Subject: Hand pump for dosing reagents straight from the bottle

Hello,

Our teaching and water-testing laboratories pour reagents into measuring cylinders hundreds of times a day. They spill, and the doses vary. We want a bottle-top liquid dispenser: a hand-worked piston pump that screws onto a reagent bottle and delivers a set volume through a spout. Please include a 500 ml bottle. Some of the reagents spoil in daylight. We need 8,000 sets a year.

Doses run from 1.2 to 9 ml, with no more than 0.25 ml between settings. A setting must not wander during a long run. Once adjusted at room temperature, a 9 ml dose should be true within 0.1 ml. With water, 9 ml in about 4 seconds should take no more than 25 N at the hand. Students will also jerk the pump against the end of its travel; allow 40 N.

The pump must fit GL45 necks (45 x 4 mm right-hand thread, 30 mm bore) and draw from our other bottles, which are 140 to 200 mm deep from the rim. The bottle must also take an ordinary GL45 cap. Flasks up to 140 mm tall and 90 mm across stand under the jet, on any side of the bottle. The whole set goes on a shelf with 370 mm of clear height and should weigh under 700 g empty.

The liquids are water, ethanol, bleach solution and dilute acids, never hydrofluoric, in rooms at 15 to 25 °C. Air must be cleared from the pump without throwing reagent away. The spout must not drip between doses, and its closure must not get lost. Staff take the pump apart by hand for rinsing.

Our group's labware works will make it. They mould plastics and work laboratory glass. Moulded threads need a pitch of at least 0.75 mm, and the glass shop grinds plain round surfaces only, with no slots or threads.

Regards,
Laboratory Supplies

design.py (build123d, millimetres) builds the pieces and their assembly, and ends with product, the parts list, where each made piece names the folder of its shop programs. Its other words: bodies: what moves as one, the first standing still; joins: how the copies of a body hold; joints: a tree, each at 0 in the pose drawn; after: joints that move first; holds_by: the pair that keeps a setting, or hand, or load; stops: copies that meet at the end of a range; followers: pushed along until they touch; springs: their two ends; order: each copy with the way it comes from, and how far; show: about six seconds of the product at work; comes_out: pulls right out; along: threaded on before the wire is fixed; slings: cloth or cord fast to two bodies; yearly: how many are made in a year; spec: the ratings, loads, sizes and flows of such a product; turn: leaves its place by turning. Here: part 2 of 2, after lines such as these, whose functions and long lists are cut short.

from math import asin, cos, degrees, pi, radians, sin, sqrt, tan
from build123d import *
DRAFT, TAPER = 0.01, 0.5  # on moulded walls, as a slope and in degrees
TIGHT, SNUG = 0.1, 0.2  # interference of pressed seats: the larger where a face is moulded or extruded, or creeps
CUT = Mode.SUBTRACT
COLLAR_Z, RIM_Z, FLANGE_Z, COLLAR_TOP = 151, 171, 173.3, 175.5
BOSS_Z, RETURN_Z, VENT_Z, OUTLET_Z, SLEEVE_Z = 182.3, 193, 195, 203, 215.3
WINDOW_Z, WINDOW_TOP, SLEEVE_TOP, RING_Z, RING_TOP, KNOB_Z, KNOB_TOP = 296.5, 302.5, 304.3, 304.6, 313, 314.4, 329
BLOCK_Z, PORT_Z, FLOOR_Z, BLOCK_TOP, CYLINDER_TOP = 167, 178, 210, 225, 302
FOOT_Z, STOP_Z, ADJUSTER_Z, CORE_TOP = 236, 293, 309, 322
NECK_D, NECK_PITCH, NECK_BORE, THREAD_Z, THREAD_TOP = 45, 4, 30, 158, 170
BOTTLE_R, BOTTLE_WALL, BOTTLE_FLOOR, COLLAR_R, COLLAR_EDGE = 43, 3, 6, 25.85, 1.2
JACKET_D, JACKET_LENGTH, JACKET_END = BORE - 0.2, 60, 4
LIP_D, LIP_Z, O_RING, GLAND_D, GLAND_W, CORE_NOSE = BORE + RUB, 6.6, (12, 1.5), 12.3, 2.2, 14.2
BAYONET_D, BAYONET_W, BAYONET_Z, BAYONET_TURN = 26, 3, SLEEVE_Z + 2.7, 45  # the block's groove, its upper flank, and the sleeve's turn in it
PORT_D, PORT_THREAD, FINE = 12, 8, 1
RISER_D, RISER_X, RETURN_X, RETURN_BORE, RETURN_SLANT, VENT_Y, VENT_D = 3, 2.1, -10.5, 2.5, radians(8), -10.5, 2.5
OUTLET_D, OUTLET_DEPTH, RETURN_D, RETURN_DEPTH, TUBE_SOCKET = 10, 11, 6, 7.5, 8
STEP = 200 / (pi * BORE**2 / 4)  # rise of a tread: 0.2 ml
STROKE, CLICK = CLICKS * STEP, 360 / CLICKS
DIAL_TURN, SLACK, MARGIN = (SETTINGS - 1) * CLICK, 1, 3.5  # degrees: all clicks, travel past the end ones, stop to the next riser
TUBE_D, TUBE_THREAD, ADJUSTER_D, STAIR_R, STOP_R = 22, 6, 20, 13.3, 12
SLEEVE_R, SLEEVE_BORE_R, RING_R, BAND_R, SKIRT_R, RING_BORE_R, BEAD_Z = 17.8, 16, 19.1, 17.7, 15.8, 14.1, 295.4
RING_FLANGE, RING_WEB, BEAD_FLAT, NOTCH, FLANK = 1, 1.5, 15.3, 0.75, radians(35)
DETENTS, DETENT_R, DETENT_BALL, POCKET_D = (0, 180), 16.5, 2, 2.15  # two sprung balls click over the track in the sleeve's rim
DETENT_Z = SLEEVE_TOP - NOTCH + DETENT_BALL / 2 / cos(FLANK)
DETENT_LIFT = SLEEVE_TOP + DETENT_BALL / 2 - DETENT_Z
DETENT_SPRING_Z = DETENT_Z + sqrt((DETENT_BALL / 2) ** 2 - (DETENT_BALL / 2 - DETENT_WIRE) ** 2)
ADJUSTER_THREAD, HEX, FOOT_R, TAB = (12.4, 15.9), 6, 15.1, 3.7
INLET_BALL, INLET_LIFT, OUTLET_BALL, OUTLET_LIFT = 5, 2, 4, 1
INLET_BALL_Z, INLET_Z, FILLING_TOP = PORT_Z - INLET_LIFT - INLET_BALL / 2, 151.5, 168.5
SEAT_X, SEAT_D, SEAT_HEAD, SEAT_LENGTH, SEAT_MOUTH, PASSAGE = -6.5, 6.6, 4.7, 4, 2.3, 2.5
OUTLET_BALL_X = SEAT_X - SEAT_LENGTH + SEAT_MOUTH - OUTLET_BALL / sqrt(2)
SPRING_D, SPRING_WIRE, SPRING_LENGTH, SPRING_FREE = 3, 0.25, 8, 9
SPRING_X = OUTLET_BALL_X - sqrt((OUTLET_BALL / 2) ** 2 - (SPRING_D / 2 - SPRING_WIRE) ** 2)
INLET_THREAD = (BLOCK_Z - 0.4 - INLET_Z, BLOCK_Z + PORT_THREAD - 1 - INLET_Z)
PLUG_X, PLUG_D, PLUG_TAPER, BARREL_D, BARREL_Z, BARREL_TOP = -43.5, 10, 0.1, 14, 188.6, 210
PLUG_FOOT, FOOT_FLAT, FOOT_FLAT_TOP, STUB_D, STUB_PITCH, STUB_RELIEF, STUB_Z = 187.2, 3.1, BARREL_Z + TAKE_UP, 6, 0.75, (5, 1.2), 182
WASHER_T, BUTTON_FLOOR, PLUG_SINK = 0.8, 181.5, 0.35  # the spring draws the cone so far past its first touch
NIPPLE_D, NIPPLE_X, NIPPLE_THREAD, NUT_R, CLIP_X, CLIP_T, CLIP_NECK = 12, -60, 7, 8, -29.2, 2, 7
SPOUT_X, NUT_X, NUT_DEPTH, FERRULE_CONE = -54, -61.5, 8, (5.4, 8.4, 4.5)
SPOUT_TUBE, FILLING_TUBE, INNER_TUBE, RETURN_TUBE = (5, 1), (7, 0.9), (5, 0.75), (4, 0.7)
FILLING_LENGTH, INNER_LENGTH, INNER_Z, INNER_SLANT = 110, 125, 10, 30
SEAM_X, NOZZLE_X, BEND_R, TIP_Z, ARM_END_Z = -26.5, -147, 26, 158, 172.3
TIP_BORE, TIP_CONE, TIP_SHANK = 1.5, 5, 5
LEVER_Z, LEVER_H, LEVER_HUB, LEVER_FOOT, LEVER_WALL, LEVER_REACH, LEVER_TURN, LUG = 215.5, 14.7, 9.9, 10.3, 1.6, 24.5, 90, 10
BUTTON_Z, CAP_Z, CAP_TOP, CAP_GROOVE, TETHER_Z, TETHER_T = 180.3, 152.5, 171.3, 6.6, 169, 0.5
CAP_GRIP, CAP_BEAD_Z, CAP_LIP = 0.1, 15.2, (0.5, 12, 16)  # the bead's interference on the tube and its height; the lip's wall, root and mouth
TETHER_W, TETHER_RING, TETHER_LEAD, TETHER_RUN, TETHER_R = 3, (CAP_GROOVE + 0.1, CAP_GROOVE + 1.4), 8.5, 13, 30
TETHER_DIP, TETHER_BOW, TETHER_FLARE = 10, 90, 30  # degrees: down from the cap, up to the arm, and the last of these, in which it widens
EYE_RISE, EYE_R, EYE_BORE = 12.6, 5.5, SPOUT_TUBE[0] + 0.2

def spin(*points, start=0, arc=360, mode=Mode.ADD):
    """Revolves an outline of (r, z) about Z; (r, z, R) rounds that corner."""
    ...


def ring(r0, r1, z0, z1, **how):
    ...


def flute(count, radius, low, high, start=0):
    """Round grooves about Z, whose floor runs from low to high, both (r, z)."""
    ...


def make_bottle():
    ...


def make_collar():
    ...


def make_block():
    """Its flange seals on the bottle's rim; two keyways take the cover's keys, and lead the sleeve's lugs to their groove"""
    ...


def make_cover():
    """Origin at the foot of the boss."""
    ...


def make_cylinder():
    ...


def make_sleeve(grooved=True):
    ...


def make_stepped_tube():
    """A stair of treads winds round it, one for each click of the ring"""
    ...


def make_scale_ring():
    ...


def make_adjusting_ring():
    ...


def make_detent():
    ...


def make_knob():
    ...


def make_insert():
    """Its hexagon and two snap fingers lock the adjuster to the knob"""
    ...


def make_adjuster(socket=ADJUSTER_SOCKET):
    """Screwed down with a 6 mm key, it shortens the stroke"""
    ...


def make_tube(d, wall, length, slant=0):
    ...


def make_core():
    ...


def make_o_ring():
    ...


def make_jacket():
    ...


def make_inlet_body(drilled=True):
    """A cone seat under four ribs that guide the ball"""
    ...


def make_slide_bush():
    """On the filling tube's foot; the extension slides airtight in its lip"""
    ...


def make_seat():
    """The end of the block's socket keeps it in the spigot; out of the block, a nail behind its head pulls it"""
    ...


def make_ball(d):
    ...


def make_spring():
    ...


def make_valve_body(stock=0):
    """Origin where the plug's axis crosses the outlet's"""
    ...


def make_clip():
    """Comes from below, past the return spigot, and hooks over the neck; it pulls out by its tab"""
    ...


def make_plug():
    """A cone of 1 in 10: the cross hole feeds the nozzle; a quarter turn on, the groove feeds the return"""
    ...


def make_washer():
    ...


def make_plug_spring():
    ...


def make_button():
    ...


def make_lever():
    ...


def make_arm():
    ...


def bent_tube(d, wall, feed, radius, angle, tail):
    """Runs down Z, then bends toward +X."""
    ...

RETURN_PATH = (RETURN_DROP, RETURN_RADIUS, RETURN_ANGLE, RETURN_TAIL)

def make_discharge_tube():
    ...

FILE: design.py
def make_tip():
    """Pressed into the discharge tube; its fine bore breaks the jet off cleanly"""
    shank, top = SPOUT_TUBE[0] / 2 - SPOUT_TUBE[1] + SNUG / 2, TIP_CONE + TIP_SHANK
    with BuildPart() as tip:
        spin((TIP_BORE / 2, 0), (TIP_BORE / 2 + 0.45, 0), (2.3, TIP_CONE - 1), (2.3, TIP_CONE), (shank, TIP_CONE), (shank, top - 2), (shank - 0.2, top),
             (TIP_BORE / 2 + DRAFT * top, top))
    return tip.part


def make_return_tube():
    return bent_tube(*RETURN_TUBE, *RETURN_PATH)


def make_ferrule():
    """The nut wedges it between nipple and tube"""
    (small, large, cone), back, bore = FERRULE_CONE, NIPPLE_X - NUT_X, (SPOUT_TUBE[0] - TIGHT) / 2
    with BuildPart() as ferrule:
        spin((bore, 0), (large / 2, 0), (large / 2, back), ((0.6 * small + 0.4 * large) / 2, back + 0.6 * cone), (bore, back + 0.6 * cone))
    return ferrule.part


def make_nut():
    """Origin on the face that bears on the ferrule"""
    with BuildPart() as nut:
        spin((2.6, 0), (NIPPLE_D / 2, 0), (NIPPLE_D / 2, NUT_DEPTH), (NUT_R, NUT_DEPTH), (NUT_R - 0.15, -2.2, 1), (4.1, -2.2), (4, -6), (2.7, -6))
        flute(12, 1.2, (NUT_R - 0.6, -3), (NUT_R - 0.45, NUT_DEPTH + 1), start=15)
    return nut.part


def make_cap():
    top, groove, (wall, root, mouth) = CAP_TOP - CAP_Z, TETHER_Z - CAP_Z, CAP_LIP
    bore, bead = SPOUT_TUBE[0] / 2 + 0.12, (SPOUT_TUBE[0] - CAP_GRIP) / 2
    with BuildPart() as cap:
        spin((0, 0), (3.1, 0, 0.8), (5.5, 7, 20), (5.9, 13.2), (0, 13.2))
        flute(10, 1.1, (2.7, -0.5), (4.95, 8))
        flute(10, 1.1, (4.7, 7), (5.4, 13.5))
        spin((0, 13.2), (5.9, 13.2), (7.1, groove - 1), (7.1, groove - 0.4), (CAP_GROOVE, groove - 0.4), (CAP_GROOVE, groove + 0.4), (7.5, groove + 0.4), (7.2, top, 0.7), (0, top))
        spin((0, 2), (1.4, 2), (bore - 0.07, 4.2), (bore, root - 1), (bore, 2 * CAP_BEAD_Z - mouth), (bead - 0.1, CAP_BEAD_Z, 1.5), (bore, mouth), (bore + wall, mouth),
             (bore + wall + 0.05, root), (4.4, root), (4.7, top), (0, top), mode=CUT)  # a round bead on a thin lip grips the tube
        ring(0, bore + 2 * wall, root, top, start=20, arc=20, mode=CUT)  # a slit lets the lip spring and the air pass
    return cap.part


def tether_path():
    with BuildLine(Plane.XZ) as path:
        lead = Line((TETHER_RING[0] + 0.3, 0), (TETHER_LEAD, 0))
        dip = JernArc(lead @ 1, lead % 1, TETHER_R, -TETHER_DIP)
        run = PolarLine(dip @ 1, TETHER_RUN, -TETHER_DIP)
        JernArc(run @ 1, run % 1, TETHER_R, TETHER_BOW)
    return path.wire()


def make_tether():
    """A flat strap, drawn as the fitted cap bends it; let go, it straightens and hangs the cap under its eye. Origin in the ring round the cap."""
    path = tether_path()
    flare, end = path @ (1 - TETHER_R * radians(TETHER_FLARE) / path.length), path @ 1
    with BuildPart() as tether:
        with BuildSketch(Plane.YZ.offset((path @ 0).X)):
            Rectangle(2 * EYE_R + 1, TETHER_T)
        sweep(path=path)
        with BuildSketch(Plane.YZ):
            edge = [(TETHER_W / 2, -TETHER_R), (TETHER_W / 2, flare.Z), (EYE_R, end.Z), (EYE_R, end.Z + 1)]
            Polygon(*edge, *[(-y, z) for y, z in edge[::-1]], align=None)
        extrude(amount=-NOZZLE_X, mode=Mode.INTERSECT)
        with BuildSketch(Plane(end, x_dir=path % 1, z_dir=(path % 1).cross(Vector(0, 1, 0)))):  # eye on the tube
            Rectangle(EYE_RISE, 2 * EYE_R, align=(Align.MIN, Align.CENTER))
            with Locations((EYE_RISE, 0)):
                Circle(EYE_R)
                Circle(EYE_BORE / 2, mode=CUT)
        extrude(amount=TETHER_T / 2, both=True)
        ring(*TETHER_RING, -TETHER_T / 2, TETHER_T / 2)
    return tether.part


if __name__ == "__main__":
    OUTWARD = Rot(0, -90, 0)
    assembly = Compound(children=[
        Location() * make_bottle(),  # Bottle-1
        Pos(0, 0, COLLAR_Z) * make_collar(),  # Collar-1
        Pos(0, 0, RIM_Z) * make_block(),  # Valve block-1
        Pos(0, 0, BOSS_Z) * make_cover(),  # Cover-1
        Pos(0, 0, FLOOR_Z) * make_cylinder(),  # Cylinder-1
        Pos(0, 0, SLEEVE_Z) * make_sleeve(),  # Sleeve-1
        Pos(0, 0, FOOT_Z) * make_stepped_tube(),  # Stepped tube-1
        Pos(0, 0, RING_Z) * make_scale_ring(),  # Scale ring-1
        Pos(0, 0, RING_Z) * make_adjusting_ring(),  # Adjusting ring-1
        *[Rot(0, 0, angle) * Pos(DETENT_R, 0, DETENT_Z) * make_ball(DETENT_BALL) for angle in DETENTS],  # Detent ball
        *[Rot(0, 0, angle) * Pos(DETENT_R, 0, DETENT_SPRING_Z) * make_detent() for angle in DETENTS],  # Detent spring
        Pos(0, 0, KNOB_Z) * make_knob(),  # Knob-1
        Pos(0, 0, KNOB_TOP - 1) * make_insert(),  # Knob insert-1
        Pos(0, 0, ADJUSTER_Z) * make_adjuster(),  # Adjuster-1
        Pos(0, 0, FLOOR_Z + JACKET_END) * make_core(),  # Piston core-1
        Pos(0, 0, FLOOR_Z + LIP_Z) * make_o_ring(),  # O-ring-1
        Pos(0, 0, FLOOR_Z) * make_jacket(),  # Piston jacket-1
        Pos(0, 0, INLET_Z) * make_inlet_body(),  # Inlet valve body-1
        Pos(0, 0, INLET_BALL_Z) * make_ball(INLET_BALL),  # Inlet ball-1
        Pos(0, 0, FILLING_TOP - FILLING_LENGTH) * make_tube(*FILLING_TUBE, FILLING_LENGTH),  # Filling tube-1
        Pos(0, 0, FILLING_TOP - FILLING_LENGTH) * make_slide_bush(),  # Slide bush-1
        Pos(0, 0, INNER_Z) * make_tube(*INNER_TUBE, INNER_LENGTH, INNER_SLANT),  # Filling tube extension-1
        Pos(RETURN_X, 0, BLOCK_Z + TUBE_SOCKET) * make_return_tube(),  # Return tube-1
        Pos(PLUG_X, 0, OUTLET_Z) * make_valve_body(),  # Recirculation valve body-1
        Pos(SEAT_X, 0, OUTLET_Z) * OUTWARD * make_seat(),  # Outlet seat-1
        Pos(OUTLET_BALL_X, 0, OUTLET_Z) * make_ball(OUTLET_BALL),  # Outlet ball-1
        Pos(SPRING_X, 0, OUTLET_Z) * OUTWARD * make_spring(),  # Outlet spring-1
        Plane.YZ.location * Pos(0, OUTLET_Z, CLIP_X) * make_clip(),  # Clip-1
        Pos(PLUG_X, 0, OUTLET_Z) * make_plug(),  # Plug-1
        Pos(PLUG_X, 0, BARREL_Z - WASHER_T) * make_washer(),  # Plug washer-1
        Pos(PLUG_X, 0, BUTTON_FLOOR) * make_plug_spring(),  # Plug spring-1
        Pos(PLUG_X, 0, BUTTON_Z) * make_button(),  # Plug button-1
        Pos(PLUG_X, 0, LEVER_Z) * make_lever(),  # Lever-1
        Pos(SEAM_X, 0, BOSS_Z) * make_arm(),  # Spout arm-1
        Pos(SPOUT_X, 0, OUTLET_Z) * Rot(0, 90, 0) * make_discharge_tube(),  # Discharge tube-1
        Pos(NOZZLE_X, 0, TIP_Z) * make_tip(),  # Nozzle tip-1
        Pos(NUT_X, 0, OUTLET_Z) * Rot(0, 90, 0) * make_ferrule(),  # Ferrule-1
        Pos(NUT_X, 0, OUTLET_Z) * Rot(0, 90, 0) * make_nut(),  # Tube nut-1
        Pos(NOZZLE_X, 0, CAP_Z) * make_cap(),  # Nozzle cap-1
        Pos(NOZZLE_X, 0, TETHER_Z) * make_tether(),  # Tether-1
    ])

WHITE, BLUE, MILKY, GLASS = "#e9e9e6 plastic", "#1f2b4a plastic", "#dfe3e8 plastic", "borosilicate glass 3.3"
UP, DOWN, OUT, IN = [0, 0, 1], [0, 0, -1], [-1, 0, 0], [1, 0, 0]
UNSCREW, CAP_PULL, CAP_SWING = 360 * (THREAD_TOP - THREAD_Z + 1) / NECK_PITCH, 14, 53
EYE_X = NOZZLE_X + (tether_path() @ 1 + tether_path() % 1 * EYE_RISE).X
TELESCOPE = [-2.7, FILLING_TOP + 1 - INNER_Z - INNER_LENGTH]  # this bottle's floor ends it; off the bottle it draws out to 230 in all
BALLS = {n: DETENT_R * cos(radians(angle)) for n, angle in enumerate(DETENTS, 1)}  # the detent balls' places along X


def made(folder, material="PP", finish=WHITE, **more):
    return {"folder": folder, "material": material, "finish": finish, **more}


def thread(male, d, pitch, start, end):
    ends = [p if isinstance(p, list) else [0, 0, p] for p in (start, end)]
    return [{"male": male, "d": d, "pitch": pitch, "from": ends[0], "to": ends[1]}]


def put(copies, way, travel, **more):
    return {"put": copies.split(", "), "from": way, "travel": travel, **more}


def act(name, joint, start, end, grip, at, by, curve, hold="Bottle-1"):
    return {"act": name, "joint": joint, "from": start, "to": end, "grip": grip, "at": at, "hold": hold, "by": by, "curve": curve, "source": "worked"}


product = {
    "name": "Bottle-top dispenser 1-10 ml",
    "yearly": 8000,
    "pieces": {
        "Bottle": made("bottle", "amber glass", "#7a3a06 glass", threads=thread(True, NECK_D, NECK_PITCH, THREAD_Z, THREAD_TOP)),
        "Collar": made("collar", threads=thread(False, NECK_D, NECK_PITCH, THREAD_Z - 1 - COLLAR_Z, RIM_Z - COLLAR_Z)),
        "Valve block": made("block", "PTFE", threads=thread(False, PORT_D, FINE, BLOCK_Z - RIM_Z, BLOCK_Z + PORT_THREAD - RIM_Z)),
        "Cover": made("cover"),
        "Cylinder": made("cylinder", GLASS, "clear"),
        "Sleeve": made("sleeve"),
        "Stepped tube": made("stepped_tube", finish="#33363c plastic", threads=thread(True, TUBE_D, FINE, KNOB_Z - FOOT_Z, KNOB_Z + TUBE_THREAD - FOOT_Z)),
        "Scale ring": made("scale_ring"),
        "Adjusting ring": made("adjusting_ring"),
        "Detent ball": {"bought": "BALL 2", "material": "stainless steel 316", "finish": "stainless steel"},
        "Detent spring": made("detent", "stainless steel 304", "stainless steel"),
        "Knob": made("knob", threads=thread(False, TUBE_D, FINE, 0, TUBE_THREAD) + thread(False, ADJUSTER_D, FINE, TUBE_THREAD, KNOB_TOP - KNOB_Z - 1)),
        "Knob insert": made("insert", finish=BLUE),
        "Adjuster": made("adjuster", threads=thread(True, ADJUSTER_D, FINE, ADJUSTER_THREAD[0], ADJUSTER_THREAD[1])),
        "Piston core": made("core", GLASS, "clear"),
        "O-ring": {"bought": "ORING 12x1.5", "material": "rubber FKM"},
        "Piston jacket": made("jacket", "PTFE"),
        "Inlet valve body": made("inlet_body", "ETFE", MILKY, threads=thread(True, PORT_D, FINE, *INLET_THREAD)),
        "Inlet ball": {"bought": "borosilicate valve ball 5 mm", "material": GLASS, "finish": "clear", "grams": 0.15},
        "Filling tube": made("filling_tube", "FEP", "clear"),
        "Slide bush": made("slide_bush", "ETFE", MILKY),
        "Filling tube extension": made("filling_extension", "FEP", "clear"),
        "Return tube": made("return_tube", "FEP", "clear", flexible=True),
        "Recirculation valve body": made("valve_body", "PFA", MILKY, threads=thread(True, NIPPLE_D, FINE, [NIPPLE_X - PLUG_X + NIPPLE_THREAD, 0, 0], [NIPPLE_X - PLUG_X, 0, 0])),
        "Outlet seat": made("seat", "ETFE", MILKY),
        "Outlet ball": {"bought": "borosilicate valve ball 4 mm", "material": GLASS, "finish": "clear", "grams": 0.075},
        "Outlet spring": made("spring", "tantalum", "tantalum"),
        "Clip": made("clip"),
        "Plug": made("plug", "PTFE", threads=thread(True, STUB_D, STUB_PITCH, STUB_Z - OUTLET_Z, PLUG_FOOT - STUB_RELIEF[1] - OUTLET_Z)),
        "Plug washer": made("washer"),
        "Plug spring": made("plug_spring", "stainless steel 304", "stainless steel"),
        "Plug button": made("button", finish="#26242c plastic", threads=thread(False, STUB_D, STUB_PITCH, BUTTON_FLOOR - BUTTON_Z, PLUG_FOOT - BUTTON_Z)),
        "Lever": made("lever", finish=BLUE),
        "Spout arm": made("arm"),
        "Discharge tube": made("discharge_tube", "FEP", MILKY, flexible=True),
        "Nozzle tip": made("tip", "ETFE", MILKY),
        "Ferrule": made("ferrule", "ETFE", MILKY),
        "Tube nut": made("nut", threads=thread(False, NIPPLE_D, FINE, 0, NUT_DEPTH)),
        "Nozzle cap": made("cap", finish=BLUE),
        "Tether": made("tether", flexible=True),
    },
    "bodies": {
        "bottle": ["Bottle-1"],
        "collar": ["Collar-1"],
        "pump": ["Valve block-1", "Cover-1", "Cylinder-1", "Sleeve-1", "Inlet valve body-1", "Filling tube-1", "Slide bush-1", "Return tube-1",
                 "Recirculation valve body-1", "Outlet seat-1", "Outlet spring-1", "Clip-1", "Spout arm-1", "Discharge tube-1", "Nozzle tip-1", "Ferrule-1", "Tube nut-1", "Tether-1"],
        "piston": ["Knob-1", "Knob insert-1", "Adjuster-1", "Piston core-1", "O-ring-1", "Piston jacket-1", "Stepped tube-1"],
        "ring": ["Scale ring-1", "Adjusting ring-1", "Detent spring-1", "Detent spring-2"],
        **{f"detent ball {n}": [f"Detent ball-{n}"] for n in BALLS},
        "plug": ["Plug-1", "Plug washer-1", "Plug spring-1", "Plug button-1", "Lever-1"],
        "inlet ball": ["Inlet ball-1"],
        "outlet ball": ["Outlet ball-1"],
        "cap": ["Nozzle cap-1"],
        "extension": ["Filling tube extension-1"],
    },
    "joins": [["Cylinder-1", "Valve block-1", "press"], ["Piston jacket-1", "Piston core-1", "press"], ["Piston core-1", "Adjuster-1", "press"],  # the jacket is shrunk on warm
              ["Knob insert-1", "Knob-1", "snap"], ["Adjusting ring-1", "Scale ring-1", "snap"], ["Scale ring-1", "Sleeve-1", "snap"],
              ["Sleeve-1", "Cover-1", "snap"], ["Spout arm-1", "Cover-1", "snap"], ["Nozzle tip-1", "Discharge tube-1", "press"],
              ["Filling tube-1", "Inlet valve body-1", "press"], ["Slide bush-1", "Filling tube-1", "press"], ["Return tube-1", "Valve block-1", "press"],
              ["Outlet seat-1", "Recirculation valve body-1", "press"], ["Recirculation valve body-1", "Valve block-1", "press"],
              ["Clip-1", "Recirculation valve body-1", "snap"], ["Lever-1", "Plug-1", "press"], ["Tether-1", "Nozzle cap-1", "snap"],
              ["Ferrule-1", "Discharge tube-1", "press"]],  # most of the ferrule's grip comes from the nut
    "joints": [
        {"name": "mount", "type": "screw", "on": "bottle", "moves": "collar", "at": [0, 0, RIM_Z], "axis": UP, "pitch": NECK_PITCH, "range": [0, UNSCREW], "comes_out": True},
        {"name": "aim", "type": "hinge", "on": "collar", "moves": "pump", "at": [0, 0, FLANGE_Z], "axis": UP, "holds_by": ["Valve block-1", "Collar-1"]},
        {"name": "stroke", "type": "slide", "on": "pump", "moves": "piston", "at": [0, 0, FLOOR_Z], "axis": UP, "range": [0, STROKE], "holds_by": ["Piston jacket-1", "Cylinder-1"]},
        {"name": "volume", "type": "hinge", "on": "pump", "moves": "ring", "at": [0, 0, RING_Z], "axis": UP, "range": [-SLACK, DIAL_TURN + SLACK], "holds_by": ["Detent ball-1", "Sleeve-1"]},
        *[{"name": f"click {n}", "type": "slide", "on": "ring", "moves": f"detent ball {n}", "at": [x, 0, DETENT_Z], "axis": UP, "range": [0, DETENT_LIFT]} for n, x in BALLS.items()],
        {"name": "lever", "type": "hinge", "on": "pump", "moves": "plug", "at": [PLUG_X, 0, OUTLET_Z], "axis": UP, "range": [0, LEVER_TURN], "holds_by": ["Plug-1", "Recirculation valve body-1"]},
        {"name": "inlet", "type": "slide", "on": "pump", "moves": "inlet ball", "at": [0, 0, INLET_BALL_Z], "axis": UP, "range": [0, INLET_LIFT], "holds_by": "load"},
        {"name": "outlet", "type": "slide", "on": "pump", "moves": "outlet ball", "at": [OUTLET_BALL_X, 0, OUTLET_Z], "axis": OUT, "range": [0, OUTLET_LIFT], "holds_by": "load"},
        # once the cap is off, its tether straightens and hangs it plumb under the eye
        {"name": "cap", "type": "turn-slide", "on": "pump", "moves": "cap", "at": [EYE_X, 0, OUTLET_Z], "axis": DOWN, "about": [0, -1, 0],
         "range": {"slide": [CAP_TOP - ARM_END_Z, CAP_PULL], "turn": [0, CAP_SWING]}, "after": {"cap.slide": CAP_PULL}, "comes_out": True, "holds_by": ["Nozzle cap-1", "Discharge tube-1"]},
        {"name": "telescope", "type": "slide", "on": "pump", "moves": "extension", "at": [0, 0, INNER_Z], "axis": UP, "range": TELESCOPE,
         "holds_by": ["Filling tube extension-1", "Slide bush-1"]},
    ],
    "stops": [{"joint": "mount", "at": 0, "between": ["Valve block-1", "Bottle-1"]},
              {"joint": "stroke", "at": 0, "between": ["Piston jacket-1", "Valve block-1"]},
              {"joint": "stroke", "at": STROKE, "between": ["Stepped tube-1", "Scale ring-1"]},
              *[{"joint": "volume", "at": end, "between": ["Scale ring-1", "Sleeve-1"]} for end in (-SLACK, DIAL_TURN + SLACK)],
              *[{"joint": "lever", "at": end, "between": ["Lever-1", "Spout arm-1"]} for end in (0, LEVER_TURN)],
              {"joint": "inlet", "at": 0, "between": ["Inlet ball-1", "Inlet valve body-1"]},
              {"joint": "inlet", "at": INLET_LIFT, "between": ["Inlet ball-1", "Valve block-1"]},
              {"joint": "outlet", "at": 0, "between": ["Outlet ball-1", "Outlet seat-1"]},
              {"joint": "outlet", "at": OUTLET_LIFT, "between": ["Outlet ball-1", "Recirculation valve body-1"]},
              {"joint": "cap.slide", "at": CAP_TOP - ARM_END_Z, "between": ["Nozzle cap-1", "Spout arm-1"]},
              {"joint": "telescope", "at": TELESCOPE[0], "between": ["Filling tube extension-1", "Bottle-1"]},
              {"joint": "telescope", "at": TELESCOPE[1], "between": ["Filling tube extension-1", "Inlet valve body-1"]}],
    "springs": [{"copy": "Outlet spring-1", "from": ["outlet ball", [SPRING_X, 0, OUTLET_Z]], "to": ["pump", [SPRING_X - SPRING_LENGTH, 0, OUTLET_Z]]},
                {"copy": "Plug spring-1", "from": ["plug", [PLUG_X, 0, BUTTON_FLOOR]], "to": ["plug", [PLUG_X, 0, BARREL_Z - WASHER_T]]},
                *[{"copy": f"Detent spring-{n}", "from": [f"detent ball {n}", [x, 0, DETENT_SPRING_Z]], "to": ["ring", [x, 0, RING_TOP - RING_WEB]]} for n, x in BALLS.items()]],
    "followers": [{"joint": f"click {n}", "between": [f"Detent ball-{n}", "Sleeve-1"], "toward": -1} for n in BALLS],
    "slings": [["Tether-1", "pump", "cap"]],
    "order": [
        {"group": "valve", "steps": [{"put": ["Recirculation valve body-1"]}, put("Outlet spring-1", IN, 20), put("Outlet ball-1", IN, 10), put("Outlet seat-1", IN, 6),
                                     put("Plug-1", UP, 32), put("Plug washer-1", DOWN, 10), put("Plug spring-1", DOWN, 10), put("Plug button-1", DOWN, 10)]},
        {"group": "spout", "steps": [{"put": ["Discharge tube-1"]}, {"put": ["Tether-1"], "along": "Discharge tube-1"}, put("Tube nut-1", IN, 16), put("Ferrule-1", IN, 9),
                                     put("Nozzle tip-1", DOWN, 8)]},
        {"group": "piston", "steps": [{"put": ["Piston core-1"]}, put("O-ring-1", DOWN, 6), put("Piston jacket-1", DOWN, 60), put("Adjuster-1", UP, 16), put("Knob-1", UP, 15)]},
        {"group": "inlet", "steps": [{"put": ["Inlet valve body-1"]}, put("Inlet ball-1", UP, 8)]},
        {"group": "filling", "steps": [{"put": ["Filling tube-1"]}, put("Slide bush-1", DOWN, 10), put("Filling tube extension-1", DOWN, 85)]},
        {"group": "dispenser", "steps": [
            {"put": ["Valve block-1"]}, put("Cylinder-1", UP, 20), put("Collar-1", UP, 155), put("Cover-1", UP, 135),
            put("@inlet", DOWN, 15), put("@valve", OUT, 32), put("Clip-1", DOWN, 28), put("@spout", OUT, 9),
            # the arm is rocked on round the tube's bend, then hooked behind the wings and pushed down
            {"put": ["Spout arm-1"], "path": [[0, 0, 9.5], [-6, 0, 0], [0, 0, 50]]}, put("Lever-1", UP, 15), put("Nozzle cap-1", DOWN, 16),
            put("Sleeve-1", UP, 90, turn={"at": [0, 0, SLEEVE_Z], "axis": UP, "angle": BAYONET_TURN}),
            put("Stepped tube-1", UP, 72), put("Scale ring-1", UP, 30), put("Detent ball-1, Detent ball-2", UP, 12), put("Detent spring-1, Detent spring-2", UP, 12),
            put("Adjusting ring-1", UP, 18), put("@piston", UP, 115), put("Knob insert-1", UP, 8),
            put("Return tube-1", DOWN, 10), put("@filling", DOWN, 20)]},
        {"put": ["Bottle-1"]}, put("@dispenser", UP, 165)],
    "show": [{"move": {"lever": LEVER_TURN}, "seconds": 0.5}, {"move": {"stroke": 12, "inlet": INLET_LIFT}, "seconds": 0.4},
             {"move": {"stroke": 0, "inlet": 0, "outlet": OUTLET_LIFT}, "seconds": 0.4}, {"move": {"lever": 0, "outlet": 0, "cap.slide": CAP_PULL}, "seconds": 0.5},
             {"move": {"cap.turn": CAP_SWING}, "seconds": 0.3},
             {"move": {"stroke": STROKE, "inlet": INLET_LIFT}, "seconds": 1.3}, {"move": {"stroke": 0, "inlet": 0, "outlet": OUTLET_LIFT}, "seconds": 1.3},
             {"move": {"volume": 25 * CLICK, "outlet": 0}, "seconds": 0.8}, {"move": {"stroke": 25 * STEP, "inlet": INLET_LIFT}, "seconds": 0.6},
             {"move": {"stroke": 0, "inlet": 0, "outlet": OUTLET_LIFT}, "seconds": 0.6}],
    "spec": {
        "size": [198, 86, 330], "grams": 600, "mates": [["Collar-1", "GL45 cap"], ["Bottle-1", "GL45 neck"]],
        "wetted": ["Bottle-1", "Filling tube-1", "Slide bush-1", "Filling tube extension-1", "Inlet valve body-1", "Inlet ball-1", "Valve block-1", "Cylinder-1", "Piston jacket-1", "Outlet seat-1",
                   "Outlet ball-1", "Outlet spring-1", "Recirculation valve body-1", "Plug-1", "Return tube-1", "Ferrule-1", "Discharge tube-1", "Nozzle tip-1", "Nozzle cap-1"],
        "meets": ["water", "ethanol", "bleach"], "range_c": [10, 30], "bar": 1,
        "work": [{"drive": "stroke", "by": "hand", "out": "stroke", "travel": STROKE, "newtons": 10}],
        "loads": [{"joint": "stroke", "newtons": 40}, {"joint": "lever", "newton_metres": 0.3}, {"in": "Cylinder-1", "bar": 1}],
        "flows": [{"of": "water", "bar": 0.5, "in": [0, 0, INNER_Z + 4], "out": [0, 0, FLOOR_Z + 2], "open": {"inlet": INLET_LIFT, "stroke": 10}, "shut": {"inlet": 0, "stroke": 10}},
                  {"of": "water", "bar": 1, "in": [0, 0, FLOOR_Z + 2], "out": [NOZZLE_X, 0, TIP_Z + 1],
                   "open": {"outlet": OUTLET_LIFT, "stroke": 10, "cap.slide": CAP_PULL}, "shut": {"outlet": OUTLET_LIFT, "stroke": 10, "cap.slide": CAP_PULL, "lever": LEVER_TURN}},
                  {"of": "water", "bar": 1, "in": [0, 0, FLOOR_Z + 2], "out": [RETURN_X, 0, BLOCK_Z - 8],
                   "open": {"outlet": OUTLET_LIFT, "stroke": 10, "lever": LEVER_TURN}, "shut": {"outlet": OUTLET_LIFT, "stroke": 10, "lever": 0}}],
        "acts": [
            act("screw cap", "mount", UNSCREW, 0, "Collar-1", [0, -COLLAR_R, COLLAR_Z + 3], [["Valve block-1", "Bottle-1"]], [[UNSCREW, 30], [30, 40], [0, 1500]]),
            act("aim the spout", "aim", 0, 90, "Spout arm-1", [-100, -7.5, OUTLET_Z], [["Valve block-1", "Collar-1"], ["Valve block-1", "Bottle-1"]], [[0, 0], [2, 6], [5, 5], [90, 5]]),
            act("volume dial", "volume", 0, CLICK, "Adjusting ring-1", [0, -RING_R, RING_TOP - 3],
                ["Detent spring-1", "Detent spring-2", ["Detent ball-1", "Sleeve-1"], ["Detent ball-2", "Sleeve-1"]],
                [[0, 0], [0.2, 85], [1.6, 100], [3.6, 30], [5.6, -14], [7, -11], [CLICK, 0]]),
            act("push cap off", "cap.slide", 0, CAP_PULL, "Nozzle cap-1", [NOZZLE_X, -5.5, CAP_Z + 10], [["Nozzle cap-1", "Discharge tube-1"]],  # the bead rides over the tube's end, which the tip swells
                [[0, 0], [0.3, 6], [1.7, 13], [4.5, 13], [5.3, 0.2], [CAP_PULL, 0]], "Spout arm-1"),
            act("valve lever to recirculate", "lever", 0, LEVER_TURN, "Lever-1", [PLUG_X - 22, 3.3, LEVER_Z + 11], [["Plug-1", "Recirculation valve body-1"]], [[0, 0], [2, 9], [6, 8], [LEVER_TURN, 8]]),
            act("prime", "stroke", 15, 0, "Knob-1", [0, -17, KNOB_TOP], [["Piston jacket-1", "Cylinder-1"], "back pressure"], [[15, 0], [14, 12], [12, 11], [0, 11]]),
            act("valve lever to dispense", "lever", LEVER_TURN, 0, "Lever-1", [PLUG_X - 22, -3.3, LEVER_Z + 11], [["Plug-1", "Recirculation valve body-1"]], [[LEVER_TURN, 0], [88, 9], [84, 8], [0, 8]]),
            act("lift the piston to fill", "stroke", 0, STROKE, "Knob-1", [0, -22, KNOB_Z + 7], [["Piston jacket-1", "Cylinder-1"], "suction"], [[0, 0], [0.5, 8], [2, 7], [STROKE, 7]]),
            act("press the piston to dispense", "stroke", STROKE, 0, "Knob-1", [0, -17, KNOB_TOP], [["Piston jacket-1", "Cylinder-1"], "back pressure"], [[STROKE, 0], [49, 12], [47, 11], [0, 11]]),
            act("push cap on", "cap.slide", CAP_PULL, 0, "Nozzle cap-1", [NOZZLE_X, -5.5, CAP_Z + 10], [["Nozzle cap-1", "Discharge tube-1"]],
                [[CAP_PULL, 0], [5.3, 0.2], [4.9, 22], [4.5, 13], [1.7, 13], [0, 6]], "Spout arm-1")],
    },
}
